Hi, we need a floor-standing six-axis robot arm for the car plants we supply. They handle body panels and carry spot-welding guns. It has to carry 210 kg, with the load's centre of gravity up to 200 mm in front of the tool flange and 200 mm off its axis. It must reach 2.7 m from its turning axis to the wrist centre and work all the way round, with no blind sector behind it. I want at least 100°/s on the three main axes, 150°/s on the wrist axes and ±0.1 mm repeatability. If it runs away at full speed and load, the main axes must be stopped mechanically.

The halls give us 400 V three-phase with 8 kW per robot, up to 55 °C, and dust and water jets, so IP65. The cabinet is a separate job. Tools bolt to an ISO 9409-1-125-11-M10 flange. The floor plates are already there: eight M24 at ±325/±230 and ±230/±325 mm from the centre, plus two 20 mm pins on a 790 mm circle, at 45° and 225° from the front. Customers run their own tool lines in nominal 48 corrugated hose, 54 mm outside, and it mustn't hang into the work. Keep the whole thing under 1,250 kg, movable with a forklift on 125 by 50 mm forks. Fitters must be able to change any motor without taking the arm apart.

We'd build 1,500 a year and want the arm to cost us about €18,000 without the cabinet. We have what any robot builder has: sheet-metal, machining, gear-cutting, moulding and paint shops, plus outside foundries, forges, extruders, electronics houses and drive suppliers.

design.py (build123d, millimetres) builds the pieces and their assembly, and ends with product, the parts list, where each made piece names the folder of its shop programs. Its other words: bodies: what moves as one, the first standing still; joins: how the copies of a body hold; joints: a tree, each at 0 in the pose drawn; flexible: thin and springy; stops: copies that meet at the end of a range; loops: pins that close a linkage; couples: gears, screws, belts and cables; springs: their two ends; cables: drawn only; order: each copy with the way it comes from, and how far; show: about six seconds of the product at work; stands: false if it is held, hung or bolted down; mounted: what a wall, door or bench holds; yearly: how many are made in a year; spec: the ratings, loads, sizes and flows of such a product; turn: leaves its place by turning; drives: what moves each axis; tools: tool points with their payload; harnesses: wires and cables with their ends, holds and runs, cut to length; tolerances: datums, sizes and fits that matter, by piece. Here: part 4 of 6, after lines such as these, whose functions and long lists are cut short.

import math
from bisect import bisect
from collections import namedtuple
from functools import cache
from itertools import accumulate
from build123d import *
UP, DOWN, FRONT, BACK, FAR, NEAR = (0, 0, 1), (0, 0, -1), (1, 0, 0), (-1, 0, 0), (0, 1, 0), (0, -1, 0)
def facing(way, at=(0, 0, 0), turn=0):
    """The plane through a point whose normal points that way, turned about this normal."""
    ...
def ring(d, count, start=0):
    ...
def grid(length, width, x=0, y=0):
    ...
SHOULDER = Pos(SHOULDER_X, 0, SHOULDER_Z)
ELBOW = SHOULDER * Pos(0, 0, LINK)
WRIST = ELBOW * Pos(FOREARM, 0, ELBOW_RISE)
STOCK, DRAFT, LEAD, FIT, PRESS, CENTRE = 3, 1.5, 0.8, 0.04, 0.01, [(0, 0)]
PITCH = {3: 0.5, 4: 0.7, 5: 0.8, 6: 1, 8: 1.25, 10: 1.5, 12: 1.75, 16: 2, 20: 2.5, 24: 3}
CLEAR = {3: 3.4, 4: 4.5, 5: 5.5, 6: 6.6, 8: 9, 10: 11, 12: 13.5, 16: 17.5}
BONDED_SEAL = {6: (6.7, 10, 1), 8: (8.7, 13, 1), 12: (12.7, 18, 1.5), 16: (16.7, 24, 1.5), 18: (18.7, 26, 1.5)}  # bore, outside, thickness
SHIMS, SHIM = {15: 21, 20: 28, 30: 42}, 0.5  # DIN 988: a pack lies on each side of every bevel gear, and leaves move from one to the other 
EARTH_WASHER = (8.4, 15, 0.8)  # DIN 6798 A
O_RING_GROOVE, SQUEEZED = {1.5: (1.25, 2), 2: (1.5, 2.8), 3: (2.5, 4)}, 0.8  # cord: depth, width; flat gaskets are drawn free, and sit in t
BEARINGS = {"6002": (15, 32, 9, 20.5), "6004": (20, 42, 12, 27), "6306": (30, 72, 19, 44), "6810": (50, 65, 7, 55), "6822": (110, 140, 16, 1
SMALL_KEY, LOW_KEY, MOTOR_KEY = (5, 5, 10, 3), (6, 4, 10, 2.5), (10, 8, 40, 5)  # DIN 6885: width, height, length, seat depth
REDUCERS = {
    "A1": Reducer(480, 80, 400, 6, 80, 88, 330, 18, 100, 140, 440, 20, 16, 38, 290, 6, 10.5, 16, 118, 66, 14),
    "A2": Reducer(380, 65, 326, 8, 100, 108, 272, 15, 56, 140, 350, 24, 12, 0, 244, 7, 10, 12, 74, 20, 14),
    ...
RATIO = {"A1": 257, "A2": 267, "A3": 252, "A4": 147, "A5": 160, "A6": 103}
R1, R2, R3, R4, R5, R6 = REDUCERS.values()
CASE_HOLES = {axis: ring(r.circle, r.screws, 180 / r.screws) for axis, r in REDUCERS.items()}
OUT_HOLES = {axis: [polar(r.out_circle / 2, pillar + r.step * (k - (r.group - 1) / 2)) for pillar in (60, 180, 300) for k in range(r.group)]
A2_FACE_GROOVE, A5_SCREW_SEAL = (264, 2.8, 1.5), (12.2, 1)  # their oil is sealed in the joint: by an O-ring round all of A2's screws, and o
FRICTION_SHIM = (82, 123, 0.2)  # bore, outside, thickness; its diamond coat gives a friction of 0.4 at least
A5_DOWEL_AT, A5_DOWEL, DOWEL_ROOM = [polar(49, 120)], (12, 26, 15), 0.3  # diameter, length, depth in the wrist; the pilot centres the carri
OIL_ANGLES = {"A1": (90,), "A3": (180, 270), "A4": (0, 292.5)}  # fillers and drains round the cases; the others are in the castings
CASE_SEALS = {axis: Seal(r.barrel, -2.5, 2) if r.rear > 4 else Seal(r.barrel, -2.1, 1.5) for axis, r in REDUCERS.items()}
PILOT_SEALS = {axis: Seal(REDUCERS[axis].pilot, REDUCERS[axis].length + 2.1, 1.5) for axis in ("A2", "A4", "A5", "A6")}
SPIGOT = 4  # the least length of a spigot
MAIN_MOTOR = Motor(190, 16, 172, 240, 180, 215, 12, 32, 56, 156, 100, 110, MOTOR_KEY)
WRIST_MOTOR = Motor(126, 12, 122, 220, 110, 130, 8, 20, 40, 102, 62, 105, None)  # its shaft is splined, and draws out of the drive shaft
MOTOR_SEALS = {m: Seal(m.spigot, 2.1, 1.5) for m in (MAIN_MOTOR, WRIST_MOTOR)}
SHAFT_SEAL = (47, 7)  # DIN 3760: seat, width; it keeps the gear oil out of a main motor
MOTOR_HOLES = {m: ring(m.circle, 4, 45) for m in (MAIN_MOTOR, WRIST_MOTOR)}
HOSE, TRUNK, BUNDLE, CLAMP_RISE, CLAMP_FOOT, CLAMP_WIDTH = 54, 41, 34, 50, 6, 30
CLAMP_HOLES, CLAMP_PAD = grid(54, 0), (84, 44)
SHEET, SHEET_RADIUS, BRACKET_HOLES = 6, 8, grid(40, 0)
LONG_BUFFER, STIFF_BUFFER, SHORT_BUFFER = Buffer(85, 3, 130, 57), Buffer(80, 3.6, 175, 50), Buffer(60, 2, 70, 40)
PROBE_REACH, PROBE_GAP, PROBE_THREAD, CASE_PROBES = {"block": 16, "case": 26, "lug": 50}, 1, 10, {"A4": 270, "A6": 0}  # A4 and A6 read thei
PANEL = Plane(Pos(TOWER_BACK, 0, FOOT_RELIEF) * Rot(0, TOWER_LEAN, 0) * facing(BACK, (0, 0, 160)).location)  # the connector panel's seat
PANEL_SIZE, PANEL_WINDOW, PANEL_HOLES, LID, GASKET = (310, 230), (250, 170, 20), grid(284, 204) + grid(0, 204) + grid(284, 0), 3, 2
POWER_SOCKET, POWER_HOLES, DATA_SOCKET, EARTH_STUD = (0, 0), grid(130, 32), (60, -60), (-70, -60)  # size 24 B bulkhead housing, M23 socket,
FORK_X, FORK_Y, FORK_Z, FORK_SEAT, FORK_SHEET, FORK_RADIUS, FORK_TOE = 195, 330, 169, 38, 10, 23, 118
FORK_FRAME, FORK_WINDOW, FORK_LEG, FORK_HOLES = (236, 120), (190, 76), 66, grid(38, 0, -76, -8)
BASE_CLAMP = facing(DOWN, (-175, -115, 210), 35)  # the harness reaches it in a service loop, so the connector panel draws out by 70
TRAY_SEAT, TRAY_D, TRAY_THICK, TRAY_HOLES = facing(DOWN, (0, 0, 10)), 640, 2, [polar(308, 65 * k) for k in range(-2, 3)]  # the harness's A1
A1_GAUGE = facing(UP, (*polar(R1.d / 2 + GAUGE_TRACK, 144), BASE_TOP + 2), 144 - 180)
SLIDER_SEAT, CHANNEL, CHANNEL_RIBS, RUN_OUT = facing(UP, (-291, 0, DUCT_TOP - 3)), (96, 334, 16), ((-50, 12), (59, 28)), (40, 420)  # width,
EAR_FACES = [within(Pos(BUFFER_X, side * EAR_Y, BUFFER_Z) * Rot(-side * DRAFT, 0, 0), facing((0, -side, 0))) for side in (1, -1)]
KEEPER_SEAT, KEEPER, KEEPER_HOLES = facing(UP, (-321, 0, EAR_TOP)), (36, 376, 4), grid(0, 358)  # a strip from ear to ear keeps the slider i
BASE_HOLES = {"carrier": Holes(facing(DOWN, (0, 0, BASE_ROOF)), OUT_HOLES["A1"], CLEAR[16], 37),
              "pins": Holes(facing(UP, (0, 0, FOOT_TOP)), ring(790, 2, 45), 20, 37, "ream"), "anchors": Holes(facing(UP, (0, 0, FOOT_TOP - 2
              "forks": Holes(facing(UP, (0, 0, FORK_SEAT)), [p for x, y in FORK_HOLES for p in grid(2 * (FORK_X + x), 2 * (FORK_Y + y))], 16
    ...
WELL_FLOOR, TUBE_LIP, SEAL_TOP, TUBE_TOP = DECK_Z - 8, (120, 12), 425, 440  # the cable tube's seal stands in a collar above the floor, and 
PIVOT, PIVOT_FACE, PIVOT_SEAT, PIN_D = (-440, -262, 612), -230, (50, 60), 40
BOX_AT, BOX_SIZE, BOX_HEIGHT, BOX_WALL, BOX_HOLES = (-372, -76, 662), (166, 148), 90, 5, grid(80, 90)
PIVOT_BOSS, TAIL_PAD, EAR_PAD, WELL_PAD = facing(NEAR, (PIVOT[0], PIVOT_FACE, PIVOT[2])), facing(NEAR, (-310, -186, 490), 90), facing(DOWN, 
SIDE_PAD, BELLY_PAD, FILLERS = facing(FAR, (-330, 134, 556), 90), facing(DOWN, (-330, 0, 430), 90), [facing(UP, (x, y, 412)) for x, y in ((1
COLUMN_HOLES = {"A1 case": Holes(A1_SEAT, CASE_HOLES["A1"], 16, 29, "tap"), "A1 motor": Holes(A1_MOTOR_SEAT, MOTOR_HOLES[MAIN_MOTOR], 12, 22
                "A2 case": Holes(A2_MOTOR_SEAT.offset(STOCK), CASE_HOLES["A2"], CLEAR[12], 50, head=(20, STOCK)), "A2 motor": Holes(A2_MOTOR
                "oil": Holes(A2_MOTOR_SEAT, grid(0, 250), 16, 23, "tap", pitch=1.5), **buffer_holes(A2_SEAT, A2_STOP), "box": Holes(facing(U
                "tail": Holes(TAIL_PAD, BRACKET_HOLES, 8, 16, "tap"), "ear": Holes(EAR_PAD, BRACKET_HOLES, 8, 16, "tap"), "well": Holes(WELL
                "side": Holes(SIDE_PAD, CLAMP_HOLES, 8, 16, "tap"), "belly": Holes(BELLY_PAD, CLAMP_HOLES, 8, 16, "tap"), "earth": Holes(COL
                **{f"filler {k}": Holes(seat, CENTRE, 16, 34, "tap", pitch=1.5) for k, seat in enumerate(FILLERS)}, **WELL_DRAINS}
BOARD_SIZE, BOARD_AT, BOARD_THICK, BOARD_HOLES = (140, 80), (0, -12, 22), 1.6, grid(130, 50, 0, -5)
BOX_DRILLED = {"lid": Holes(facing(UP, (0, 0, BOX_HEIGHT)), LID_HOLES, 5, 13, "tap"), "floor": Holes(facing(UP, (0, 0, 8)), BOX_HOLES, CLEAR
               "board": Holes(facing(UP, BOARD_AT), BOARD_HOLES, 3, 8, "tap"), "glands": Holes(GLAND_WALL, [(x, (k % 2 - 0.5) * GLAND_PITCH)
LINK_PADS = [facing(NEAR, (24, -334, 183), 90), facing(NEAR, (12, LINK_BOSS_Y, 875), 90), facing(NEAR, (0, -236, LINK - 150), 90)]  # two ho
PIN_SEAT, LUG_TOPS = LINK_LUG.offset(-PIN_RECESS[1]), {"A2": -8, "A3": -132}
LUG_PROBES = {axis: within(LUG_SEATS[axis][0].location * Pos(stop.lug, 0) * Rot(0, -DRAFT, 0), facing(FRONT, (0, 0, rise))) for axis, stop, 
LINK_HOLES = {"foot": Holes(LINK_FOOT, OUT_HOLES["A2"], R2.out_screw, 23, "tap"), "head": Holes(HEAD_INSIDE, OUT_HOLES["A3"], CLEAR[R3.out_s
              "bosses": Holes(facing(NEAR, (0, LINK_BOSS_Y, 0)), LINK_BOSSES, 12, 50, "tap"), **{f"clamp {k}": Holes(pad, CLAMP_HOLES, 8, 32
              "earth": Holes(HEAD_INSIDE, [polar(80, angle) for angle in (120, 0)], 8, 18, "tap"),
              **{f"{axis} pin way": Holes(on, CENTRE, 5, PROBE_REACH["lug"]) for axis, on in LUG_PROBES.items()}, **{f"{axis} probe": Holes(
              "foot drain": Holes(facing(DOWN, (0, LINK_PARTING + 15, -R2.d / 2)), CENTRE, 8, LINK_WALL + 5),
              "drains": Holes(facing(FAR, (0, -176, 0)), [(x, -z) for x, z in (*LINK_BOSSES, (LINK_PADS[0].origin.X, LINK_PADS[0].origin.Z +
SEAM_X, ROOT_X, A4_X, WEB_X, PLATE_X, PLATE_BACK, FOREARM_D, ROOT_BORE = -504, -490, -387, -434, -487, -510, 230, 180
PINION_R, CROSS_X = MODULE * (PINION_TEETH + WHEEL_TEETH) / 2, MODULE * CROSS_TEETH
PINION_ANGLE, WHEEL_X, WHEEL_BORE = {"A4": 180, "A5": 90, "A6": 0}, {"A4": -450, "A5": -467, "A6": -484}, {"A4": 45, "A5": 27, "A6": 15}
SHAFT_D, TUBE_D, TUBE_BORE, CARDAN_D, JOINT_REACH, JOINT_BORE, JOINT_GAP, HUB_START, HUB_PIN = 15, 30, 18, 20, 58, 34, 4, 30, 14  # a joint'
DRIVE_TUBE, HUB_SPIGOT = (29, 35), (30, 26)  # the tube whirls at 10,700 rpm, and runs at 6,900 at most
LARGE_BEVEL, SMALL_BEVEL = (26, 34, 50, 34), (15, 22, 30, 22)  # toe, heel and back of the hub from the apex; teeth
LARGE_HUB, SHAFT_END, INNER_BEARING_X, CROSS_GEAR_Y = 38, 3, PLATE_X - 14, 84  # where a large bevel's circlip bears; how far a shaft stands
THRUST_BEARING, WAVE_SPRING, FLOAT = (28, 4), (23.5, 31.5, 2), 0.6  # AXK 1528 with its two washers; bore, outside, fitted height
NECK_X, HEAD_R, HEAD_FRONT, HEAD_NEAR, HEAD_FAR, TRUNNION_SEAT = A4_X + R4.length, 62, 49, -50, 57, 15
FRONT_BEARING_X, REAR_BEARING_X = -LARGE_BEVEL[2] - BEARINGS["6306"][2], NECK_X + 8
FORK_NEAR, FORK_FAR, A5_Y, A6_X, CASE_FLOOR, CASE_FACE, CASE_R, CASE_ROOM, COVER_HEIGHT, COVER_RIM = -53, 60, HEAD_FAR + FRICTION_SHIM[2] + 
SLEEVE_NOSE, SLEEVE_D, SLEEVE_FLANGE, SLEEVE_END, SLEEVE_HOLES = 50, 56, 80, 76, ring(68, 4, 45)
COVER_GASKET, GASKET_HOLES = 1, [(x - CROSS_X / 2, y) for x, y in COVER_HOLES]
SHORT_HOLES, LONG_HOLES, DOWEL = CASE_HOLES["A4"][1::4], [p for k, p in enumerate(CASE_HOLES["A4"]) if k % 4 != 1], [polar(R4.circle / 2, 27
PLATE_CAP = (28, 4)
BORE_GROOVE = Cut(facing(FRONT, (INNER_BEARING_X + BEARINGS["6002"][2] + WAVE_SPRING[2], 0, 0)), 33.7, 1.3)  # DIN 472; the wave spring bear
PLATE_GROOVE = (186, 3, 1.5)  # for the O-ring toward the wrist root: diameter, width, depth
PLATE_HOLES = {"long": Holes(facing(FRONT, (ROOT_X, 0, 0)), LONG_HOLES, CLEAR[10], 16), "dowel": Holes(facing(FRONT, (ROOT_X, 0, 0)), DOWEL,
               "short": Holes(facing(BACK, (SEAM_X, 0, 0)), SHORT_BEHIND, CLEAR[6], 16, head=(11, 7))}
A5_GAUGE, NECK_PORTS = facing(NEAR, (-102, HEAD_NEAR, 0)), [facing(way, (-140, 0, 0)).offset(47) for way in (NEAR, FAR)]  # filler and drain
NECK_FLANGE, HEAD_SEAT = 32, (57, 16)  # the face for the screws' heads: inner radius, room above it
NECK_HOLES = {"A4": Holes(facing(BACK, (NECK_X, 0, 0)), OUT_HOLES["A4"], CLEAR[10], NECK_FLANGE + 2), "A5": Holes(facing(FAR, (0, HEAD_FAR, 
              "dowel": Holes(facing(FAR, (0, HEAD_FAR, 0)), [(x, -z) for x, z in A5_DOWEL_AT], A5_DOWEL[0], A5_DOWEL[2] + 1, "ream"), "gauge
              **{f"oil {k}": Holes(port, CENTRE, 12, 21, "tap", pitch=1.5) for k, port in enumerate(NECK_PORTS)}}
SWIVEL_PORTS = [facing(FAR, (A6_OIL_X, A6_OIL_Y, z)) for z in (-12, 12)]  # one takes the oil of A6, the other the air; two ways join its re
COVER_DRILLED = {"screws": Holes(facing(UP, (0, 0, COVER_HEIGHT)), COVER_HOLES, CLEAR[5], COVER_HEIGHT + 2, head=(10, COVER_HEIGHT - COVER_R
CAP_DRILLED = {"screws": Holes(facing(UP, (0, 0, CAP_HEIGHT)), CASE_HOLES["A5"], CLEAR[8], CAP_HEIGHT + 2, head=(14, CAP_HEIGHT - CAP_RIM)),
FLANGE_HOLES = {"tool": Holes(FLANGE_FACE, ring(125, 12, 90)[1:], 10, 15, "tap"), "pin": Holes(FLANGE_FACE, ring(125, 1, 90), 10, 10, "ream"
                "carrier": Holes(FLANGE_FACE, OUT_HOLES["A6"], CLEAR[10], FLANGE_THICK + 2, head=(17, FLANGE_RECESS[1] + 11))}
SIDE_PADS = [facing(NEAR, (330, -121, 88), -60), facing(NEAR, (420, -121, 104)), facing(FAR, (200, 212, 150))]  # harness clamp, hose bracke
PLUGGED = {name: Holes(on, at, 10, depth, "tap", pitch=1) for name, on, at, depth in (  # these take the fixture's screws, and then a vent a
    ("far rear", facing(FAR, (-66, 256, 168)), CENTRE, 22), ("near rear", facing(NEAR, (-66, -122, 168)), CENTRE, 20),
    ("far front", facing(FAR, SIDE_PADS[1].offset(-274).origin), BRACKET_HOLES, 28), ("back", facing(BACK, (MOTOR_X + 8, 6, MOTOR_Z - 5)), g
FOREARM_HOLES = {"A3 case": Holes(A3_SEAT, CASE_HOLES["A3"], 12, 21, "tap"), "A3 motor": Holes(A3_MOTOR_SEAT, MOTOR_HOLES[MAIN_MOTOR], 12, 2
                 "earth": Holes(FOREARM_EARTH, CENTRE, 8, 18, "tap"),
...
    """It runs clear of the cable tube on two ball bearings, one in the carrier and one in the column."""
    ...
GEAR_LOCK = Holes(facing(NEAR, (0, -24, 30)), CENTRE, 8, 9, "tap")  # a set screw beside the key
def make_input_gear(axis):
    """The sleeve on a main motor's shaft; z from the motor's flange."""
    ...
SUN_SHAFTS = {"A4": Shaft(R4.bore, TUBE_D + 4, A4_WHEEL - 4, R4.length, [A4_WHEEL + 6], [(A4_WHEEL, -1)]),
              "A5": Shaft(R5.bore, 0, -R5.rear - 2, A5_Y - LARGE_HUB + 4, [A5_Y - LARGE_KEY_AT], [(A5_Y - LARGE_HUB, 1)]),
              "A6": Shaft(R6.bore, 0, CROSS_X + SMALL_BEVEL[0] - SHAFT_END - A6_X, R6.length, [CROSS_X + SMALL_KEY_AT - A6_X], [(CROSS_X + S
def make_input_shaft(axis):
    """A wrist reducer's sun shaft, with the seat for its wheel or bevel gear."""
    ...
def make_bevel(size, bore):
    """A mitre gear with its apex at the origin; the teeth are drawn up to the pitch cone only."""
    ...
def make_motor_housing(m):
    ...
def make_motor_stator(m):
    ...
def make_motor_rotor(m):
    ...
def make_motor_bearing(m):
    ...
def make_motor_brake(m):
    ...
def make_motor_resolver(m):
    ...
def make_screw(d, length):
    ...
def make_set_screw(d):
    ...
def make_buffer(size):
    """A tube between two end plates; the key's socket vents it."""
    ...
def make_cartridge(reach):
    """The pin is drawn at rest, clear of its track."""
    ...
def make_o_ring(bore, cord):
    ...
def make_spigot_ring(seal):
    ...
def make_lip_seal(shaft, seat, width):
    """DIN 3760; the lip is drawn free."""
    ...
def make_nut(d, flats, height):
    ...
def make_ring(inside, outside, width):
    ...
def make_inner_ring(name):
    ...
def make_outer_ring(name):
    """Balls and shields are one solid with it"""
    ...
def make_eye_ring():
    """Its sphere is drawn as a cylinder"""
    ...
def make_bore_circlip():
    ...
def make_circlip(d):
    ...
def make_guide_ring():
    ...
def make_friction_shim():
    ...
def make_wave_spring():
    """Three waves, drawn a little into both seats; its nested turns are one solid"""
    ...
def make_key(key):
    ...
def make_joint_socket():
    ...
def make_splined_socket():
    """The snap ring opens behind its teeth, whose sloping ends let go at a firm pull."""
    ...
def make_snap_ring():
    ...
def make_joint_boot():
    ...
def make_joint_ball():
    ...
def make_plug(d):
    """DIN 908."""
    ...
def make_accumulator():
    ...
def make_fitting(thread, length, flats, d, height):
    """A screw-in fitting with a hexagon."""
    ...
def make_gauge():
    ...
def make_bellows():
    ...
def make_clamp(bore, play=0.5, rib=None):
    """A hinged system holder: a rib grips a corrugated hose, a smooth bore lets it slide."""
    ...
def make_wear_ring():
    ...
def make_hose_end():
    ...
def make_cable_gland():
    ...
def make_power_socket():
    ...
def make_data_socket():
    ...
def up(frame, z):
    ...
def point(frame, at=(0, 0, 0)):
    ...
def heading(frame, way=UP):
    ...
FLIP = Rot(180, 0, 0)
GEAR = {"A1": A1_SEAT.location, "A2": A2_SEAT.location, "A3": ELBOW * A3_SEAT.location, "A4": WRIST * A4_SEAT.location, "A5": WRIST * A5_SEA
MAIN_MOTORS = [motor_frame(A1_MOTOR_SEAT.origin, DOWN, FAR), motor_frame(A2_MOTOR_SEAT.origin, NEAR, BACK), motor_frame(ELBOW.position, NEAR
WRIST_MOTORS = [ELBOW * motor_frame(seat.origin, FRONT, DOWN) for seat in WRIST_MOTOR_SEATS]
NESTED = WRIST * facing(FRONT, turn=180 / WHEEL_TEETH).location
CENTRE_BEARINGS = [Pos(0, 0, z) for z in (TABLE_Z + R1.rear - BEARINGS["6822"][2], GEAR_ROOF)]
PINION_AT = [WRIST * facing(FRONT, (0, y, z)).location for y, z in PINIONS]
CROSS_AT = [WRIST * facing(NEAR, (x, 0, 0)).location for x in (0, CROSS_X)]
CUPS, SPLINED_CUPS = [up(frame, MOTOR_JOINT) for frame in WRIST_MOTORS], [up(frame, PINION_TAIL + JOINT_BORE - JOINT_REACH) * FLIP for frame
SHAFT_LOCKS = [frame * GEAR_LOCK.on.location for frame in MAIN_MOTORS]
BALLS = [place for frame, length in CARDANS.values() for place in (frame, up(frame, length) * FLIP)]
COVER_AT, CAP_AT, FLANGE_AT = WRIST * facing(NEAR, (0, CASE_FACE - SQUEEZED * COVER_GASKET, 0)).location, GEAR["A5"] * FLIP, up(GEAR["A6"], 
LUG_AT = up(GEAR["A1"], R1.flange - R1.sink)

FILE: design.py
BUFFERS, SHOULDER_BUFFERS = [face.location for face in EAR_FACES], [COLUMN_HOLES[f"buffer {k}"].on.location for k in (0, 1)]
ELBOW_BUFFERS = [ELBOW * FOREARM_HOLES[f"buffer {k}"].on.location for k in (0, 1)]
GAUGES = {"A1": A1_GAUGE.location, "A5": WRIST * A5_GAUGE.location}
PROBES = {"Block": {axis: frame * GAUGE_DRILLED["probe"].on.location for axis, frame in GAUGES.items()}, "Lug": {axis: SHOULDER * on.location for axis, on in LUG_PROBES.items()},
          "Case": {axis: heads(probe_port(axis), frame=GEAR[axis])[0] for axis in CASE_PROBES}}
CASE_PLUGS = [*((axis, heads(port, frame=GEAR[axis])[0]) for axis in OIL_ANGLES for port in case_ports(axis)),
              *((link, WRIST * port.location) for link, ports in (("wrist", NECK_PORTS), ("swivel", SWIVEL_PORTS)) for port in ports)]
OIL_PLUGS = [place for name in ("oil", "filler 0", "filler 1") for place in heads(COLUMN_HOLES[name])] + heads(CAP_DRILLED["oil"], frame=CAP_AT)
FORKS = {hand: [Rot(0, 0, a) * Pos(FORK_X, hand * FORK_Y, FORK_SEAT) for a in (0, 180)] for hand in (1, -1)}
GUSSETS = [frame * facing(NEAR, (0, hand * FORK_HOLES[0][1] + y + SHEET / 2, 0)).location for hand, frames in FORKS.items() for frame in frames for _, y in grid(0, FORK_LEG - 16)]
MANIFOLD = up(CYLINDER, MANIFOLD_AT)
GLAND_AT, ROD_EYE_AT = up(MANIFOLD, MANIFOLD_THICK), up(CYLINDER, CYLINDER_WAY.length) * Rot(0, 180, 0)
PORTS = {copy: MANIFOLD * MANIFOLD_HOLES[name].on.location for copy, name in (("Manifold plug", "plug -1"), ("Bursting disc", "plug 1"), ("Fill coupling", "fill"), ("Pressure gauge", "gauge"))}
EYE_BEARINGS = [up(facing(NEAR, at).location, -BEARINGS["GE40"][2] / 2) for at in (PIVOT, EYE_POINT)]
PANEL_FACE, BOX = up(PANEL.location, SQUEEZED * GASKET + LID), Pos(*BOX_AT)
BRACKET_AT = {name: frame * pad.location * Rot(0, 0, -90) for name, frame, pad in (("Tail", Pos(), TAIL_PAD), ("Ear", Pos(), EAR_PAD), ("Well", Pos(), WELL_PAD), ("Arm", ELBOW, SIDE_PADS[1]), ("Elbow", ELBOW, SIDE_PADS[2]))}
SEATS = {name: [frame * seat.location for seat in clamp_seats(name)] for name, frame in BRACKET_AT.items()}
DUCT = ELBOW * RETRACTOR
MOUNT, DUCT_AXIS = up(DUCT, -DUCT_SIDE / 2 - MOUNT_THICK), DUCT * facing(FRONT, (-DUCT_LENGTH / 2, 0, 0)).location
COLLAR = up(FLANGE_AT, 3) * Rot(0, 0, HOLDER_ROLL)
POST = COLLAR * COLLAR_DRILLED["post"].on.location
BLOCK_AT = up(POST, POST_TOP - COLLAR_TOP) * Rot(0, 0, -90)
Clamp = namedtuple("Clamp", "body frame")
HOSE_CLAMPS = {"tail": Clamp("column", SEATS["Tail"][0]), "ear": Clamp("column", SEATS["Ear"][0]), "lower": Clamp("link", SHOULDER * LINK_PADS[0].location), "upper": Clamp("link", SHOULDER * LINK_PADS[1].location),
               "arm": Clamp("forearm", SEATS["Arm"][0]), "outrigger": Clamp("forearm", MOUNT * MOUNT_SEATS[2].location), "tool": Clamp("flange", BLOCK_AT * BLOCK_SEAT.location)}
HOSE_GUIDES = {name: Clamp("forearm", MOUNT * seat.location) for name, seat in zip(("inlet", "outlet"), MOUNT_SEATS)}
TRUNK_CLAMPS = {"base": Clamp("base", BASE_CLAMP.location), "well": Clamp("column", SEATS["Well"][0])}
HARNESS_CLAMPS = {"side": Clamp("column", SIDE_PAD.location), "belly": Clamp("column", BELLY_PAD.location),
                  "shoulder": Clamp("column", SEATS["Ear"][1]), "head": Clamp("link", SHOULDER * LINK_PADS[2].location), "forearm": Clamp("forearm", ELBOW * SIDE_PADS[0].location), "elbow": Clamp("forearm", SEATS["Elbow"][0])}
CLAMPS, NUTTED = HOSE_CLAMPS | HOSE_GUIDES | TRUNK_CLAMPS | HARNESS_CLAMPS, ("tail", "ear", "arm", "well", "shoulder", "elbow")  # the clamps on brackets take nuts
SMALL_BEVELS, LARGE_BEVELS = [NESTED * FLIP, *CROSS_AT, up(GEAR["A6"], CROSS_X - A6_X)], [NESTED * FLIP, up(GEAR["A5"], A5_Y) * FLIP]
EARTH_POINTS = [place for holes, frame in ((BASE_HOLES, Pos()), (COLUMN_HOLES, Pos()), (LINK_HOLES, SHOULDER), (FOREARM_HOLES, ELBOW)) for place in heads(holes["earth"], frame=frame)]
WEAR_RINGS = [WRIST * Pos(*at) * Rot(0, 90 - slope, 0) for at, slope in (((-378, -16, 158), -9), ((-197, 0, 143), 10), ((-39, 0, 222), 34), ((70, 4, 296), 30))]


def main_bearings(axis):
    _, low, high, _ = decks(REDUCERS[axis])
    return [up(GEAR[axis], low - FIT) * FLIP, up(GEAR[axis], high + FIT)]


def discs(axis):
    _, low, high, _ = decks(REDUCERS[axis])
    return [up(GEAR[axis], z + 0.25) for z in (low, (low + high) / 2)]


def cranks(axis):
    return [GEAR[axis] * Pos(*p) for p in ring(2 * REDUCERS[axis].crank, 3)]


def keyed(frame, shaft):
    return [frame * seat.location for seat in key_seats(shaft)]


def clipped(frame, shaft):
    """Each circlip lies against what it holds."""
    return [up(frame, start + 0.1 * (side < 0)) for (start, _, _), (_, side) in zip(ring_grooves(shaft), shaft.rings)]


def sealed(place, d=12):
    return up(place, BONDED_SEAL[d][2])


def at(places, piece):
    return [place * piece for place in places]


if __name__ == "__main__":
    assembly = Compound(children=[
        Location() * make_base(),  # Base-1
        Location() * make_column(),  # Column-1
        SHOULDER * make_link_arm(),  # Link arm-1
        ELBOW * make_forearm(),  # Forearm-1
        WRIST * make_bearing_plate(),  # Bearing plate-1
        WRIST * make_wrist_root(),  # Wrist root-1
        WRIST * make_wrist_body(),  # Wrist body-1
        WRIST * make_swivel_housing(),  # Swivel housing-1
        COVER_AT * make_wrist_cover(),  # Wrist cover-1
        COVER_AT * Pos(CROSS_X / 2, 0, -SQUEEZED * COVER_GASKET) * make_cover_gasket(),  # Cover gasket-1
        CAP_AT * make_wrist_cap(),  # Wrist cap-1
        FLANGE_AT * make_tool_flange(),  # Tool flange-1

        *at(FORKS[1], make_left_fork_pocket()),  # Left fork pocket
        *at(FORKS[-1], make_right_fork_pocket()),  # Right fork pocket
        *at(GUSSETS, make_fork_gusset()),  # Fork gusset
        *at(heads(BASE_HOLES["forks"], FORK_SHEET), make_screw(16, 35)),  # Fork screw
        TRAY_SEAT.location * make_harness_tray(),  # Harness tray-1
        *at(heads(BASE_HOLES["tray"], TRAY_THICK), make_screw(6, 12)),  # Tray screw
        PANEL.location * make_panel_gasket(),  # Panel gasket-1
        up(PANEL.location, SQUEEZED * GASKET) * make_connector_panel(),  # Connector panel-1
        *at(heads(BASE_HOLES["panel"], SQUEEZED * GASKET + LID), make_screw(6, 16)),  # Panel screw
        PANEL_FACE * Pos(*POWER_SOCKET) * make_power_socket(),  # Motor cable socket-1
        *at([PANEL_FACE * Pos(*p, 5) for p in POWER_HOLES], make_screw(4, 16)),  # Socket screw

        *at([PANEL_FACE * Pos(*p, -LID) * FLIP for p in POWER_HOLES], make_nut(4, 7, 3.2)),  # Socket nut
        PANEL_FACE * Pos(*DATA_SOCKET) * make_data_socket(),  # Data socket-1
        PANEL_FACE * Pos(*DATA_SOCKET, -LID) * FLIP * make_nut(25, 30, 4),  # Data socket nut-1
        PANEL_FACE * Pos(*EARTH_STUD, -LID) * FLIP * make_screw(8, 25),  # Earth stud-1
        *at([PANEL_FACE * Pos(*EARTH_STUD, z) for z in (EARTH_WASHER[2], 2 * EARTH_WASHER[2] + 6.8)], make_nut(8, 13, 6.8)),  # Earth nut
        Location() * make_cable_tube(),  # Cable tube-1
        Pos(0, 0, SEAL_TOP - TUBE_LIP[1]) * make_lip_seal(R1.bore, *TUBE_LIP),  # Cable tube seal-1
        Pos(0, 0, TUBE_SEAL.z) * make_spigot_ring(TUBE_SEAL),  # Tube O-ring-1
        *at(EARTH_POINTS + [PANEL_FACE * Pos(*EARTH_STUD, z) for z in (0, EARTH_WASHER[2] + 6.8)], make_ring(*EARTH_WASHER)),  # Earth washer
        *at([up(place, EARTH_WASHER[2]) for place in EARTH_POINTS], make_screw(8, 16)),  # Earth screw
        LUG_AT * make_stop_lug(),  # Stop lug-1
        *at(heads(STOP_DRILLED, frame=LUG_AT), make_screw(16, 90)),  # Stop lug screw
        SLIDER_SEAT.location * make_stop_slider(),  # Stop slider-1
        KEEPER_SEAT.location * make_slider_keeper(),  # Slider keeper-1
        *at(heads(BASE_HOLES["keeper"], LID), make_screw(6, 12)),  # Keeper screw
        *at(BUFFERS, make_buffer(LONG_BUFFER)),  # Stop buffer
        *at(SHOULDER_BUFFERS, make_buffer(STIFF_BUFFER)),  # A2 stop buffer
        *at(ELBOW_BUFFERS, make_buffer(SHORT_BUFFER)),  # A3 stop buffer
        *at(GAUGES.values(), make_gauge_block()),  # Gauge block
        *at([place for frame in GAUGES.values() for place in heads(GAUGE_DRILLED["screws"], frame=frame)], make_screw(5, 20)),  # Gauge block screw
        *at(PROBES["Block"].values(), make_cartridge(PROBE_REACH["block"])),  # Block zero reference
        *at(PROBES["Lug"].values(), make_cartridge(PROBE_REACH["lug"])),  # Lug zero reference
        *at(PROBES["Case"].values(), make_cartridge(PROBE_REACH["case"])),  # Case zero reference

        GEAR["A1"] * make_reducer_case("A1"),  # A1 reducer case-1
        GEAR["A1"] * make_reducer_carrier("A1"),  # A1 reducer carrier-1
        GEAR["A1"] * make_output_seal("A1"),  # A1 output seal-1
        *at(main_bearings("A1"), make_main_bearing("A1")),  # A1 main bearing
        *at(discs("A1"), make_cycloid_disc("A1")),  # A1 cycloid disc
        *at(cranks("A1"), make_crankshaft("A1")),  # A1 crankshaft
        GEAR["A2"] * make_reducer_case("A2"),  # A2 reducer case-1
        GEAR["A2"] * make_reducer_carrier("A2"),  # A2 reducer carrier-1
        GEAR["A2"] * make_output_seal("A2"),  # A2 output seal-1
        *at(main_bearings("A2"), make_main_bearing("A2")),  # A2 main bearing
        *at(discs("A2"), make_cycloid_disc("A2")),  # A2 cycloid disc
        *at(cranks("A2"), make_crankshaft("A2")),  # A2 crankshaft
        GEAR["A3"] * make_reducer_case("A3"),  # A3 reducer case-1
        GEAR["A3"] * make_reducer_carrier("A3"),  # A3 reducer carrier-1
        GEAR["A3"] * make_output_seal("A3"),  # A3 output seal-1
        *at(main_bearings("A3"), make_main_bearing("A3")),  # A3 main bearing
        *at(discs("A3"), make_cycloid_disc("A3")),  # A3 cycloid disc
        *at(cranks("A3"), make_crankshaft("A3")),  # A3 crankshaft
        GEAR["A4"] * make_reducer_case("A4"),  # A4 reducer case-1
        GEAR["A4"] * make_reducer_carrier("A4"),  # A4 reducer carrier-1
        GEAR["A4"] * make_output_seal("A4"),  # A4 output seal-1
        *at(main_bearings("A4"), make_main_bearing("A4")),  # A4 main bearing
        *at(discs("A4"), make_cycloid_disc("A4")),  # A4 cycloid disc
        *at(cranks("A4"), make_crankshaft("A4")),  # A4 crankshaft
        GEAR["A5"] * make_reducer_case("A5"),  # A5 reducer case-1
        GEAR["A5"] * make_reducer_carrier("A5"),  # A5 reducer carrier-1
        GEAR["A5"] * make_output_seal("A5"),  # A5 output seal-1
        *at(main_bearings("A5"), make_main_bearing("A5")),  # A5 main bearing
        *at(discs("A5"), make_cycloid_disc("A5")),  # A5 cycloid disc
        *at(cranks("A5"), make_crankshaft("A5")),  # A5 crankshaft
        GEAR["A6"] * make_reducer_case("A6"),  # A6 reducer case-1
        GEAR["A6"] * make_reducer_carrier("A6"),  # A6 reducer carrier-1
        GEAR["A6"] * make_output_seal("A6"),  # A6 output seal-1
        *at(main_bearings("A6"), make_main_bearing("A6")),  # A6 main bearing
        *at(discs("A6"), make_cycloid_disc("A6")),  # A6 cycloid disc
        *at(cranks("A6"), make_crankshaft("A6")),  # A6 crankshaft
        up(GEAR["A1"], CASE_SEALS["A1"].z) * make_spigot_ring(CASE_SEALS["A1"]),  # A1 case O-ring-1
        up(GEAR["A2"], CASE_SEALS["A2"].z) * make_spigot_ring(CASE_SEALS["A2"]),  # A2 case O-ring-1
        up(GEAR["A3"], CASE_SEALS["A3"].z) * make_spigot_ring(CASE_SEALS["A3"]),  # A3 case O-ring-1
        up(GEAR["A4"], CASE_SEALS["A4"].z) * make_spigot_ring(CASE_SEALS["A4"]),  # A4 case O-ring-1
        up(GEAR["A5"], CASE_SEALS["A5"].z) * make_spigot_ring(CASE_SEALS["A5"]),  # A5 case O-ring-1
        up(GEAR["A6"], CASE_SEALS["A6"].z) * make_spigot_ring(CASE_SEALS["A6"]),  # A6 case O-ring-1
        up(GEAR["A2"], PILOT_SEALS["A2"].z) * make_spigot_ring(PILOT_SEALS["A2"]),  # A2 pilot O-ring-1
        up(GEAR["A4"], PILOT_SEALS["A4"].z) * make_spigot_ring(PILOT_SEALS["A4"]),  # A4 pilot O-ring-1
        up(GEAR["A5"], PILOT_SEALS["A5"].z) * make_spigot_ring(PILOT_SEALS["A5"]),  # A5 pilot O-ring-1
        up(GEAR["A6"], PILOT_SEALS["A6"].z) * make_spigot_ring(PILOT_SEALS["A6"]),  # A6 pilot O-ring-1
        *at([up(frame, MOTOR_SEALS[MAIN_MOTOR].z) for frame in MAIN_MOTORS], make_spigot_ring(MOTOR_SEALS[MAIN_MOTOR])),  # Main motor O-ring
        *at([up(frame, MOTOR_SEALS[WRIST_MOTOR].z) for frame in WRIST_MOTORS], make_spigot_ring(MOTOR_SEALS[WRIST_MOTOR])),  # Wrist motor O-ring
        GEAR["A1"] * make_centre_gear(),  # A1 centre gear-1
        *at(CENTRE_BEARINGS, make_inner_ring("6822")),  # Centre bearing inner
        *at(CENTRE_BEARINGS, make_outer_ring("6822")),  # Centre bearing outer
        MAIN_MOTORS[0] * make_input_gear("A1"),  # A1 input gear-1
        MAIN_MOTORS[1] * make_input_gear("A2"),  # A2 input gear-1
        MAIN_MOTORS[2] * make_input_gear("A3"),  # A3 input gear-1
        up(NESTED, A4_X) * make_input_shaft("A4"),  # A4 input shaft-1
        GEAR["A5"] * make_input_shaft("A5"),  # A5 input shaft-1
        GEAR["A6"] * make_input_shaft("A6"),  # A6 input shaft-1
        *at([sealed(place) for _, place in CASE_PLUGS], make_plug(12)),  # Case plug
        *at([*(place for _, place in CASE_PLUGS), *PORTS.values()], make_ring(*BONDED_SEAL[12])),  # Port sealing washer
        *at(heads(case_holes("A1"), frame=GEAR["A1"])[1:-1], make_screw(16, 65)),  # A1 case screw
        *at(heads(BASE_HOLES["carrier"]), make_screw(16, 60)),  # A1 carrier screw
        *at(heads(COLUMN_HOLES["A2 case"]), make_screw(12, 65)),  # A2 case screw
        up(GEAR["A2"], R2.length - A2_FACE_GROOVE[2] / 2) * make_o_ring(A2_FACE_GROOVE[0] - 2, 2),  # A2 face O-ring-1
        *at(heads(carrier_holes("A2"), frame=GEAR["A2"]), make_screw(12, 120)),  # A2 carrier screw
        *at(heads(case_holes("A3"), frame=GEAR["A3"]), make_screw(12, 50)),  # A3 case screw
        *at(heads(LINK_HOLES["head"], frame=SHOULDER), make_screw(16, 55)),  # A3 carrier screw
        *at(heads(case_holes("A4")._replace(at=SHORT_HOLES), frame=GEAR["A4"]), make_screw(10, 40)),  # A4 case screw
        *at(heads(case_holes("A4")._replace(at=LONG_HOLES), frame=GEAR["A4"]), make_screw(10, 160)),  # Wrist screw
        *at([place * FLIP for place in heads(NECK_HOLES["A4"], -NECK_FLANGE, WRIST)], make_screw(10, 50)),  # A4 carrier screw
        *at(heads(CAP_DRILLED["screws"], frame=CAP_AT), make_screw(8, 45)),  # A5 case screw
        up(GEAR["A5"], R5.length) * make_friction_shim(),  # A5 friction shim-1
        *at([GEAR["A5"] * Pos(*p, R5.length + (FRICTION_SHIM[2] - A5_SCREW_SEAL[1]) / 2) for p in OUT_HOLES["A5"]], make_o_ring(CLEAR[8], 1.5)),  # A5 screw O-ring
        *at(heads(carrier_holes("A5"), frame=GEAR["A5"]), make_screw(8, 70)),  # A5 carrier screw
        *at(heads(NECK_HOLES["dowel"], -A5_DOWEL[2], WRIST), make_ring(0, *A5_DOWEL[:2])),  # A5 dowel
        *at(heads(case_holes("A6"), frame=GEAR["A6"]), make_screw(6, 25)),  # A6 case screw
        *at(heads(FLANGE_HOLES["carrier"], frame=FLANGE_AT), make_screw(10, 30)),  # A6 carrier screw

        *at(MAIN_MOTORS, make_motor_housing(MAIN_MOTOR)),  # Main motor housing
        *at(MAIN_MOTORS, make_motor_stator(MAIN_MOTOR)),  # Main motor stator
        *at(MAIN_MOTORS, make_motor_rotor(MAIN_MOTOR)),  # Main motor rotor
        *at(MAIN_MOTORS, make_motor_brake(MAIN_MOTOR)),  # Main motor brake
        *at(MAIN_MOTORS, make_motor_resolver(MAIN_MOTOR)),  # Main motor resolver
        *at([up(frame, z) for frame in MAIN_MOTORS for z in (-6, -40 - MAIN_MOTOR.stack)], make_motor_bearing(MAIN_MOTOR)),  # Main motor bearing
        *at([up(frame, SPIGOT - SHAFT_SEAL[1]) for frame in MAIN_MOTORS], make_lip_seal(MAIN_MOTOR.shaft, *SHAFT_SEAL)),  # Main motor seal
        *at([frame * Pos(*p, -MAIN_MOTOR.plate) * FLIP for frame in MAIN_MOTORS for p in MOTOR_HOLES[MAIN_MOTOR]], make_screw(12, 35)),  # Main motor screw
        *at(WRIST_MOTORS, make_motor_housing(WRIST_MOTOR)),  # Wrist motor housing
        *at(WRIST_MOTORS, make_motor_stator(WRIST_MOTOR)),  # Wrist motor stator
        *at(WRIST_MOTORS, make_motor_rotor(WRIST_MOTOR)),  # Wrist motor rotor
        *at(WRIST_MOTORS, make_motor_brake(WRIST_MOTOR)),  # Wrist motor brake
        *at(WRIST_MOTORS, make_motor_resolver(WRIST_MOTOR)),  # Wrist motor resolver
        *at([up(frame, z) for frame in WRIST_MOTORS for z in (-6, -40 - WRIST_MOTOR.stack)], make_motor_bearing(WRIST_MOTOR)),  # Wrist motor bearing
        *at([frame * Pos(*p, -WRIST_MOTOR.plate) * FLIP for frame in WRIST_MOTORS for p in MOTOR_HOLES[WRIST_MOTOR]], make_screw(8, 25)),  # Wrist motor screw
        ELBOW * PLUGGED["far rear"].on.location * make_fitting(10, 8, 14, 13, 9),  # Forearm vent-1
        *at([place for name in ("near rear", "far front", "back") for place in heads(PLUGGED[name], frame=ELBOW)], make_set_screw(10)),  # Forearm plug

        *at(CUPS, make_joint_socket()),  # Joint socket
        *at(SPLINED_CUPS, make_splined_socket()),  # Splined socket
        *at([up(frame, SNAP_GROOVE[0]) for frame in PINION_AT], make_snap_ring()),  # Spline snap ring
        *at(SHAFT_LOCKS, make_set_screw(8)),  # Shaft set screw
        *at(BALLS, make_joint_ball()),  # Joint ball
        *at(BALLS, make_joint_boot()),  # Joint boot
        *at([frame * facing(FRONT, (-DRIVE_TUBE[1] / 2, 0, HUB_START + HUB_PIN)).location for frame in BALLS], make_ring(0, 6, DRIVE_TUBE[1])),  # Cross pin
        CARDANS["A4"][0] * make_a4_drive_shaft(),  # A4 drive shaft-1
        CARDANS["A5"][0] * make_a5_drive_shaft(),  # A5 drive shaft-1
        CARDANS["A6"][0] * make_a6_drive_shaft(),  # A6 drive shaft-1
        PINION_AT[0] * make_a4_pinion_shaft(),  # A4 pinion shaft-1
        PINION_AT[1] * make_a5_pinion_shaft(),  # A5 pinion shaft-1
        PINION_AT[2] * make_a6_pinion_shaft(),  # A6 pinion shaft-1
        *at([up(frame, z) for frame in PINION_AT for z in (WEB_X, PLATE_X - 12)], make_inner_ring("6004")),  # Pinion bearing inner
        *at([up(frame, z) for frame in PINION_AT for z in (WEB_X, PLATE_X - 12)], make_outer_ring("6004")),  # Pinion bearing outer
        *at([up(frame, PLATE_BACK) for frame in PINION_AT], make_lip_seal(CARDAN_D, 37, 7)),  # Pinion seal
        up(NESTED, ROOT_X - PLATE_GROOVE[2] / 2) * make_o_ring(PLATE_GROOVE[0] - 2, 2),  # Plate O-ring-1
        WRIST * facing(FRONT, (ROOT_X - 12, *DOWEL[0])).location * make_ring(0, 6, 20),  # Plate dowel-1
        *at(heads(PLATE_HOLES["short"], frame=WRIST), make_screw(6, 16)),  # Plate screw
        up(NESTED, WHEEL_X["A4"]) * make_a4_wheel(),  # A4 wheel-1
        up(NESTED, WHEEL_X["A5"]) * make_a5_wheel(),  # A5 wheel-1
        up(NESTED, WHEEL_X["A6"]) * make_a6_wheel(),  # A6 wheel-1
        NESTED * make_a5_hollow_shaft(),  # A5 hollow shaft-1
        NESTED * make_a6_inner_shaft(),  # A6 inner shaft-1
        *at(CROSS_AT, make_cross_shaft()),  # Cross shaft
        *at(keyed(NESTED, TUBE) + keyed(up(NESTED, A4_X), SUN_SHAFTS["A4"]) + keyed(GEAR["A5"], SUN_SHAFTS["A5"]), make_key(LOW_KEY)),  # Low key
        *at(keyed(NESTED, INNER) + keyed(CROSS_AT[0], CROSS) + keyed(CROSS_AT[1], CROSS) + keyed(GEAR["A6"], SUN_SHAFTS["A6"]), make_key(SMALL_KEY)),  # Small key
        *at(clipped(NESTED, TUBE)[1:], make_circlip(TUBE_D)),  # Large circlip
        clipped(NESTED, TUBE)[0] * make_circlip(WHEEL_BORE["A5"]),  # A5 wheel circlip-1
        clipped(up(NESTED, A4_X), SUN_SHAFTS["A4"])[0] * make_circlip(R4.bore),  # A4 wheel circlip-1
        clipped(GEAR["A5"], SUN_SHAFTS["A5"])[0] * make_circlip(R5.bore),  # A5 bevel circlip-1
        WRIST * BORE_GROOVE.on.location * make_bore_circlip(),  # Bore circlip-1
        up(NESTED, PLATE_BACK + 1) * make_ring(0, *PLATE_CAP),  # Plate cap-1
        *at(clipped(NESTED, INNER) + clipped(CROSS_AT[0], CROSS) + clipped(CROSS_AT[1], CROSS) + clipped(GEAR["A6"], SUN_SHAFTS["A6"]), make_circlip(SHAFT_D)),  # Small circlip
        *at([*(up(frame, SLEEVE_END) for frame in CROSS_AT), up(NESTED, INNER_BEARING_X + 9)], make_ring(SHAFT_D + 0.2, 21, CROSS_GEAR_Y - SLEEVE_END)),  # Gear spacer
        *at([up(frame, z) for z in (SMALL_BEVEL[2] - SHIM, SMALL_BEVEL[0]) for frame in SMALL_BEVELS], make_ring(SHAFT_D + 0.2, SHIMS[SHAFT_D], SHIM)),  # A6 bevel shim
        *at([up(LARGE_BEVELS[0], z) for z in (LARGE_BEVEL[2] - SHIM, LARGE_HUB)], make_ring(TUBE_D + 0.2, SHIMS[TUBE_D], SHIM)),  # A5 pinion shim
        *at([up(LARGE_BEVELS[1], z) for z in (LARGE_BEVEL[2] - SHIM, LARGE_HUB)], make_ring(R5.bore + 0.2, SHIMS[R5.bore], SHIM)),  # A5 wheel shim
        *at([up(NESTED, z) for z in (FRONT_BEARING_X, REAR_BEARING_X)], make_inner_ring("6306")),  # Neck bearing inner
        *at([up(NESTED, z) for z in (FRONT_BEARING_X, REAR_BEARING_X)], make_outer_ring("6306")),  # Neck bearing outer
        up(NESTED, TUBE.end - NEEDLE[1]) * make_ring(SHAFT_D + PRESS + FIT, NEEDLE[0] + PRESS, NEEDLE[1]),  # Needle bearing-1
        up(NESTED, TUBE.end) * make_ring(SHAFT_D + PRESS + FIT, *THRUST_BEARING),  # Thrust bearing-1
        up(NESTED, INNER_BEARING_X + BEARINGS["6002"][2]) * make_wave_spring(),  # Preload wave spring-1
        *at([up(NESTED, INNER_BEARING_X), *(up(frame, z) for frame in CROSS_AT for z in (SMALL_BEVEL[2], SLEEVE_END - 9))], make_inner_ring("6002")),  # Small bearing inner
        *at([up(NESTED, INNER_BEARING_X), *(up(frame, z) for frame in CROSS_AT for z in (SMALL_BEVEL[2], SLEEVE_END - 9))], make_outer_ring("6002")),  # Small bearing outer
        up(CROSS_AT[0], -HEAD_NEAR - TRUNNION_SEAT) * make_inner_ring("6810"),  # Trunnion bearing inner-1
        up(CROSS_AT[0], -HEAD_NEAR - TRUNNION_SEAT) * make_outer_ring("6810"),  # Trunnion bearing outer-1
        up(CROSS_AT[0], -HEAD_NEAR - 8) * make_lip_seal(SLEEVE_NOSE, 65, 8),  # Trunnion seal-1
        LARGE_BEVELS[0] * make_bevel(LARGE_BEVEL, TUBE_D),  # A5 bevel pinion-1
        LARGE_BEVELS[1] * make_bevel(LARGE_BEVEL, R5.bore),  # A5 bevel wheel-1
        *at(SMALL_BEVELS, make_bevel(SMALL_BEVEL, SHAFT_D)),  # A6 bevel gear
        *at(CROSS_AT, make_bearing_sleeve()),  # Bearing sleeve
        *at([up(frame, SLEEVE_SEAL.z) for frame in CROSS_AT], make_spigot_ring(SLEEVE_SEAL)),  # Sleeve O-ring
        *at([place for frame in CROSS_AT for place in heads(SLEEVE_DRILLED, frame=frame)], make_screw(5, 16)),  # Sleeve screw
        *at([up(frame, CROSS_GEAR_Y) for frame in CROSS_AT], make_transfer_gear()),  # Transfer gear
        up(NESTED, HEAD_FRONT - 8) * make_ring(0, 72, 7),  # Bore cap-1
        *at(heads(COVER_DRILLED["screws"], frame=COVER_AT), make_screw(5, 16)),  # Cover screw
        *at([sealed(place, 16) for place in OIL_PLUGS], make_plug(16)),  # Oil plug
        *at(OIL_PLUGS, make_ring(*BONDED_SEAL[16])),  # Oil sealing washer

        PIVOT_BOSS.location * make_pivot_pin(),  # Pivot pin-1
        up(PIVOT_BOSS.location, PIN_GROOVE[0]) * make_circlip(PIN_D),  # Pivot circlip-1
        up(PIVOT_BOSS.location, PIN_END + 2) * make_turned(EYE_CAP),  # Pivot cap-1
        SHOULDER * PIN_SEAT.location * make_link_pin(),  # Link pin-1
        *at(heads(LINK_HOLES["pin"], 6, SHOULDER), make_screw(6, 16)),  # Link pin screw
        *at(EYE_BEARINGS, make_inner_ring("GE40")),  # Eye bearing inner
        *at(EYE_BEARINGS, make_eye_ring()),  # Eye bearing outer
        *at([up(facing(way, EYE_POINT).location, BEARINGS["GE40"][2] / 2) for way in (NEAR, FAR)], make_eye_spacer()),  # Eye spacer
        CYLINDER * Rot(0, 0, 180) * make_pivot_eye(),  # Pivot eye-1
        CYLINDER * make_cylinder_cap(),  # Cylinder cap-1
        up(CYLINDER, PIVOT_EYE[2]) * make_nut(EYE_THREAD, *LOCK_NUT),  # Eye lock nut-1
        CYLINDER * make_cylinder_barrel(),  # Cylinder barrel-1
        CYLINDER * make_piston(),  # Piston-1
        CYLINDER * make_piston_rod(),  # Piston rod-1
        ROD_EYE_AT * make_rod_eye(),  # Rod eye-1
        MANIFOLD * make_manifold(),  # Manifold-1
        GLAND_AT * make_rod_gland(),  # Rod gland-1
        *at(heads(GLAND_DRILLED, frame=GLAND_AT), make_screw(8, 20)),  # Gland screw
        CYLINDER * VENT.location * make_fitting(5, 5, 8, 7, 9),  # Cap breather-1
        up(GLAND_AT, GLAND_SEAL.z) * make_spigot_ring(GLAND_SEAL),  # Gland O-ring-1
        up(CYLINDER, PISTON_SEAL[0] + 0.4) * make_ring(PISTON_SEAL[1], BORE + 1.2, 6.2),  # Piston seal-1
        *at([up(CYLINDER, z + 0.05) for z, _, _ in GUIDE_GROOVES], make_guide_ring()),  # Piston guide ring
        up(CYLINDER, BARREL_SEAL.z) * make_spigot_ring(BARREL_SEAL),  # Barrel O-ring-1

        up(GLAND_AT, -GLAND_LENGTH) * make_ring(ROD_D - 1, 36, 6),  # Rod seal-1
        *at(heads(MANIFOLD_HOLES["ports"], frame=MANIFOLD), make_ring(*BONDED_SEAL[18])),  # Accumulator sealing washer
        *at(heads(MANIFOLD_HOLES["ports"], BONDED_SEAL[18][2], MANIFOLD), make_accumulator()),  # Accumulator
        sealed(PORTS["Manifold plug"]) * make_plug(12),  # Manifold plug-1
        sealed(PORTS["Bursting disc"]) * make_fitting(12, 12, 19, 16, 18),  # Bursting disc-1
        sealed(PORTS["Fill coupling"]) * make_fitting(12, 12, 17, 16, 34),  # Fill coupling-1
        sealed(PORTS["Pressure gauge"]) * make_gauge(),  # Pressure gauge-1
        GLAND_AT * make_bellows(),  # Rod bellows-1

        BOX * make_converter_box(),  # Converter box-1
        *at(heads(BOX_DRILLED["floor"], frame=BOX), make_ring(*BONDED_SEAL[6])),  # Box sealing washer
        *at(heads(BOX_DRILLED["floor"], BONDED_SEAL[6][2], BOX), make_screw(6, 16)),  # Box screw
        BOX * Pos(*BOARD_AT) * make_converter_board(),  # Converter board-1
        *at(heads(BOX_DRILLED["board"], BOARD_THICK, BOX), make_screw(3, 8)),  # Board screw
        *at(heads(BOX_DRILLED["glands"], frame=BOX), make_cable_gland()),  # Cable gland
        up(BOX, BOX_HEIGHT) * make_lid_gasket(),  # Lid gasket-1
        up(BOX, BOX_HEIGHT + SQUEEZED * GASKET) * make_converter_lid(),  # Converter lid-1
        *at(heads(BOX_DRILLED["lid"], SQUEEZED * GASKET + LID, BOX), make_screw(5, 16)),  # Lid screw

        BRACKET_AT["Tail"] * make_tail_bracket(),  # Tail bracket-1
        BRACKET_AT["Ear"] * make_ear_bracket(),  # Ear bracket-1
        BRACKET_AT["Well"] * make_well_bracket(),  # Well bracket-1
        BRACKET_AT["Arm"] * make_arm_bracket(),  # Arm bracket-1
        BRACKET_AT["Elbow"] * make_elbow_bracket(),  # Elbow bracket-1
        *at([frame * Pos(y, x, SHEET) for frame in BRACKET_AT.values() for x, y in BRACKET_HOLES], make_screw(8, 20)),  # Bracket screw
        *at([c.frame for c in HOSE_CLAMPS.values()], make_clamp(HOSE, rib=HOSE_GROOVE)),  # Hose clamp
        *at([c.frame for c in HOSE_GUIDES.values()], make_clamp(HOSE, play=2)),  # Hose guide
        *at([c.frame for c in TRUNK_CLAMPS.values()], make_clamp(TRUNK)),  # Trunk clamp
        *at([c.frame for c in HARNESS_CLAMPS.values()], make_clamp(BUNDLE)),  # Harness clamp
        *at([c.frame * Pos(*p, CLAMP_FOOT) for c in CLAMPS.values() for p in CLAMP_HOLES], make_screw(8, 20)),  # Clamp screw
        *at([CLAMPS[name].frame * Pos(*p, -SHEET) * FLIP for name in NUTTED for p in CLAMP_HOLES], make_nut(8, 13, 6.8)),  # Clamp nut
        *at(heads(FOREARM_HOLES["mount"], frame=ELBOW), make_mount_spacer()),  # Mount spacer
        MOUNT * make_retractor_mount(),  # Retractor mount-1
        *at(heads(MOUNT_DRILLED["arm"], frame=MOUNT), make_screw(8, 50)),  # Mount screw
        DUCT * make_retractor_box(),  # Retractor box-1
        *at([DUCT_AXIS, up(DUCT_AXIS, DUCT_LENGTH - END_WALL)], make_end_wall()),  # End wall
        *at(heads(DUCT_DRILLED[0], frame=DUCT), make_screw(6, 110)),  # Retractor screw
        MOUNT * Pos(*DUCT_STOP[0]) * FLIP * make_screw(8, 20),  # Retractor stop screw-1
        up(DUCT_AXIS, END_WALL) * make_spring_seat(),  # Spring seat-1
        up(DUCT_AXIS, END_WALL) * make_ring(HOSE_GROOVE, RETAINER[0] + 2 * FIT, RETAINER[1]),  # Hose retainer-1
        up(DUCT_AXIS, END_WALL + SLIDER) * make_retractor_spring(),  # Retractor spring-1
        COLLAR * make_holder_collar(),  # Holder collar-1
        COLLAR * COLLAR_DRILLED["screw"].on.location * make_screw(8, 40),  # Collar screw-1
        POST * make_holder_post(),  # Holder post-1
        BLOCK_AT * make_holder_block(),  # Holder block-1
        heads(BLOCK_DRILLED["post"], frame=BLOCK_AT)[0] * make_screw(12, 200),  # Post screw-1
        *at(WEAR_RINGS, make_wear_ring()),  # Wear ring
        *at([CLAMPS[name].frame * facing(FRONT, (0, 0, CLAMP_RISE)).location for name in ("outrigger", "tool")], make_hose_end()),  # Hose end
    ])


# ---------------------------------------------------------------- The product

def each(name, first, last=None):
    """Copies 1 to first, or first to last."""
    return [f"{name}-{k}" for k in (range(1, first + 1) if last is None else range(first, last + 1))]


def nth(name, count, k):
    """The k-th set of count copies."""
    return each(name, count * (k - 1) + 1, count * k)


def made(material, finish, *names, **words):
    return {name: {"folder": name.lower().replace(" ", "_"), "material": material, "finish": finish, **words} for name in names}


def bought(what, *names, **words):
    return {name: {"bought": what, **words} for name in names}


def thread(male, d, pitch, start, end):
    return {"male": male, "d": d, "pitch": pitch, "from": [0, 0, start], "to": [0, 0, end]}


def tapped(*patterns):
    return [{"male": False, "d": holes.d, "pitch": holes.pitch or PITCH[holes.d], "from": point(place), "to": point(place, (0, 0, -holes.depth))}
            for holes in patterns if holes.kind == "tap" for place in heads(holes)]


ORANGE, BLACK, GREY, DARK, LIGHT = "#f07800 paint", "#232325 paint", "#77797c paint", "#505356 paint", "#b9b7d8 paint"
STEEL = {"material": "steel C45", "finish": "steel"}
CV_JOINT = "six-ball constant-velocity universal joint, free of play, greased for life and booted, 7500 rpm; hub splined 19 x 17, spigot 30"
# The A5 and A6 units are built to order for this wrist, and are rated above catalogue units of their size; their maker must prove the ratings
REDUCER_TORQUE = {"A1": 5000, "A2": 7000, "A3": 5000, "A4": 1400, "A5": 1400, "A6": 800}
REDUCER_GRAMS = {"A1": (42000, 40000, 3000, 6700, 1900), "A2": (26000, 33000, 1700, 6600, 1800), "A3": (12700, 16400, 950, 2800, 860),
                 "A4": (4500, 5800, 270, 900, 240), "A5": (2000, 3800, 170, 670, 190), "A6": (1850, 2400, 110, 330, 140)}


def reducer_pieces(axis):
    name = f"cycloidal reducer {REDUCERS[axis].d}, {RATIO[axis]}:1, {REDUCER_TORQUE[axis]} N m, with two angular-contact main bearings"
    case, carrier, bearing, disc, crank = REDUCER_GRAMS[axis]
    steel = dict(material="alloy steel 42CrMo4", finish="steel")
    return {**bought(name, f"{axis} reducer case", grams=case, material="alloy steel 42CrMo4", finish=ORANGE if axis == "A5" else DARK, threads=tapped(case_holes(axis), *case_ports(axis), *map(probe_port, CASE_PROBES.keys() & {axis}))),
            **bought(name, f"{axis} reducer carrier", grams=carrier, threads=tapped(carrier_holes(axis)), **steel), **bought(name, f"{axis} main bearing", grams=bearing, **steel),
            **bought(name, f"{axis} cycloid disc", grams=disc, **steel), **bought(name, f"{axis} crankshaft", grams=crank, **steel),
            **bought(name, f"{axis} output seal", material="rubber FKM", finish="black rubber"),
            **(bought(name, f"{axis} input gear", threads=tapped(GEAR_LOCK), **steel) if axis < "A4" else bought(name, f"{axis} input shaft", **steel)),
            **bought(name, *["A1 centre gear", "Centre bearing inner", "Centre bearing outer"] * (axis == "A1"), **steel)}


def motor_pieces(size, name, *grams):
    looks = {"housing": "#8a8c8e paint", "stator": "copper", "rotor": "steel", "brake": "blackened steel", "resolver": "brass", "bearing": "steel"}
    return {**{f"{size} motor {part}": {"bought": name, "finish": finish, "grams": g} for (part, finish), g in zip(looks.items(), grams)},
            **bought(name, *["Main motor seal"] * (size == "Main"), material="rubber FKM", finish="black rubber")}


def case(axis):
    return [f"{axis} reducer case-1", f"{axis} output seal-1"]


def plugs(owner):
    return [f"{name}-{k}" for k, (where, _) in enumerate(CASE_PLUGS, 1) if where == owner for name in ("Port sealing washer", "Case plug")]


def oil_plugs(*numbers):
    return [f"{name}-{k}" for k in numbers for name in ("Oil sealing washer", "Oil plug")]


def earths(*numbers):
    return [f"{name}-{k}" for k in numbers for name in ("Earth washer", "Earth screw")]


def probe(axis):
    """An axis's cartridge and its place."""
    return next((f"{kind} zero reference-{list(places).index(axis) + 1}", places[axis]) for kind, places in PROBES.items() if axis in places)


def fittings(axis):
    return [*plugs(axis), f"{axis} case O-ring-1", *[probe(axis)[0]] * (axis in CASE_PROBES)]


def carrier(axis):
    return [f"{axis} reducer carrier-1", *each(f"{axis} main bearing", 2), *each(f"{axis} cycloid disc", 2), *each(f"{axis} crankshaft", 3)]


def case_screws(axis):
    return each(f"{axis} case screw", len(SHORT_HOLES if axis == "A4" else CASE_HOLES[axis]) - len(STOP_DRILLED.at) * (axis == "A1"))


def carrier_screws(axis):
    return each(f"{axis} carrier screw", len(OUT_HOLES[axis]))


def motor_part(n, part, count=1):
    return nth(f"{'Main' if n < 4 else 'Wrist'} motor {part}", count, (n - 1) % 3 + 1)


def motor(n):
    return [copy for part in ("housing", "stator", "brake", "resolver") for copy in motor_part(n, part)] + motor_part(n, "bearing", 2) + motor_part(n, "seal") * (n < 4)


def bearing(name, k):
    return [f"{name} bearing inner-{k}", f"{name} bearing outer-{k}"]


def clamp(name):
    """A clamp, its screws and its nuts."""
    k = list(CLAMPS).index(name) + 1
    kinds = {"Hose clamp": HOSE_CLAMPS, "Hose guide": HOSE_GUIDES, "Trunk clamp": TRUNK_CLAMPS, "Harness clamp": HARNESS_CLAMPS}
    return [f"{kind}-{list(names).index(name) + 1}" for kind, names in kinds.items() if name in names], nth("Clamp screw", 2, k), nth("Clamp nut", 2, NUTTED.index(name) + 1) if name in NUTTED else []


def clamps_on(link):
    return [copy for name in CLAMPS if CLAMPS[name].body == link for copies in clamp(name) for copy in copies]


def hinge(name, on, frame, moves=None, **words):
    return {"name": name, "type": "hinge", "on": on, "moves": moves or name, "at": point(frame), "axis": heading(frame), **words}


def couple(follows, drive, ratio, *between, **words):
    return {"follows": follows, "drive": drive, "ratio": ratio, "between": between, **words}


def put(copies, way=None, travel=60):
    return {"put": [copies] if isinstance(copies, str) else copies, **({"from": way, "travel": travel} if way else {})}


def moved(copies, *path):
    return {**put(copies), "path": [list(move) for move in path]}


def group(name, *steps):
    return {"group": name, "steps": steps}


def clamp_steps(*names):
    return [put(copies, heading(CLAMPS[name].frame, way), travel) for name in names for copies, way, travel in zip(clamp(name), (UP, UP, DOWN), (12, 22, 12)) if copies]


def screwed_in(copies, places, travel=16):
    """Each copy goes straight into the place that has its number."""
    return [put(copy, heading(places[int(copy.split("-")[-1]) - 1]), travel) for copy in copies]


def plug_steps(owner):
    return screwed_in(plugs(owner), [place for _, place in CASE_PLUGS])


def probe_steps(axis):
    copy, place = probe(axis)
    if axis not in GAUGES:
        return [put(copy, heading(place))]
    k, way = list(GAUGES).index(axis) + 1, heading(GAUGES[axis])
    return [group(f"{axis} gauge", put(f"Gauge block-{k}"), put(copy, heading(place))), put(f"@{axis} gauge", way), put(nth("Gauge block screw", 2, k), way)]


def buffer_steps(name, places):
    return [moved(f"{name}-{k}", Vector(heading(place)) * 12, (0, -90, 0)) for k, place in enumerate(places[:2], 1)]


def fork_steps(k, pocket):
    return [group(f"fork pocket {k}", put(pocket), put(nth("Fork gusset", 2, k), UP)), put(f"@fork pocket {k}", UP, 300)]


def reducer_group(axis, *steps):
    """A reducer as sold, with its O-rings. It stands on its carrier: three posts under the pillars bear the press for A1's cable tube, and the main bearings stay unloaded."""
    inside = {"A1": ["A1 centre gear-1", *bearing("Centre", 1), *bearing("Centre", 2)], "A2": [], "A3": []}.get(axis, [f"{axis} input shaft-1"])
    rings = [put(f"{axis} case O-ring-1", heading(GEAR[axis], DOWN), 80), *[put(f"{axis} pilot O-ring-1", heading(GEAR[axis]))] * (axis in PILOT_SEALS)]
    return group(f"{axis} reducer", put([*carrier(axis), *case(axis), *inside]), *rings, *steps)


def ring_steps(name, holes, travel):
    """Screws round the wrist's neck are laid in from above or below, then pushed home."""
    return [moved([f"{name}-{k}" for k, (_, z) in enumerate(holes, 1) if z * side > 0], (travel, 0, 0), (0, 0, 150 * side)) for side in (1, -1)]


def bracket_steps(name, *clamps):
    way, k = heading(BRACKET_AT[name]), list(BRACKET_AT).index(name) + 1
    return [group(f"{name} bracket", put(f"{name} bracket-1"), *clamp_steps(*clamps)), put(f"@{name} bracket", NEAR if name == "Ear" else way, 330), put(nth("Bracket screw", 2, k), way, 25)]


def lock_step(k):
    return put(f"Shaft set screw-{k}", heading(SHAFT_LOCKS[k - 1]), 16)


def pinion_steps(k, axis):
    """Both bearings are pressed onto the shaft at the bench; their outer rings slide into the wrist root and the bearing plate."""
    return [group(f"{axis} pinion", put(f"{axis} pinion shaft-1"), put(bearing("Pinion", 2 * k - 1), FRONT), put(bearing("Pinion", 2 * k), BACK, 80)), put(f"@{axis} pinion", BACK, 80)]


def motor_steps(n):
    frame = MAIN_MOTORS[n - 1]
    return [group(f"A{n} motor", put(motor(n) + motor_part(n, "rotor")), put(f"A{n} input gear-1", heading(frame)), lock_step(n), put(motor_part(n, "O-ring"), heading(frame), 150)),
            put(f"@A{n} motor", heading(frame, DOWN), 330), put(motor_part(n, "screw", 4), heading(frame, DOWN), 260)]


WRIST_AXES, POCKETS = list(enumerate(PINION_ANGLE, 1)), list(enumerate(each("Left fork pocket", 2) + each("Right fork pocket", 2), 1))
KEY_WAY, A5_SCREW_RINGS = Vector(heading(NESTED, FRONT)) * 6, each("A5 screw O-ring", len(OUT_HOLES["A5"]))
WRIST_STEPS = [  # the rear neck bearing and the wheels are pressed on while a mandrel in the open front bore bears each shaft
    put("Wrist body-1"), *plug_steps("wrist"),
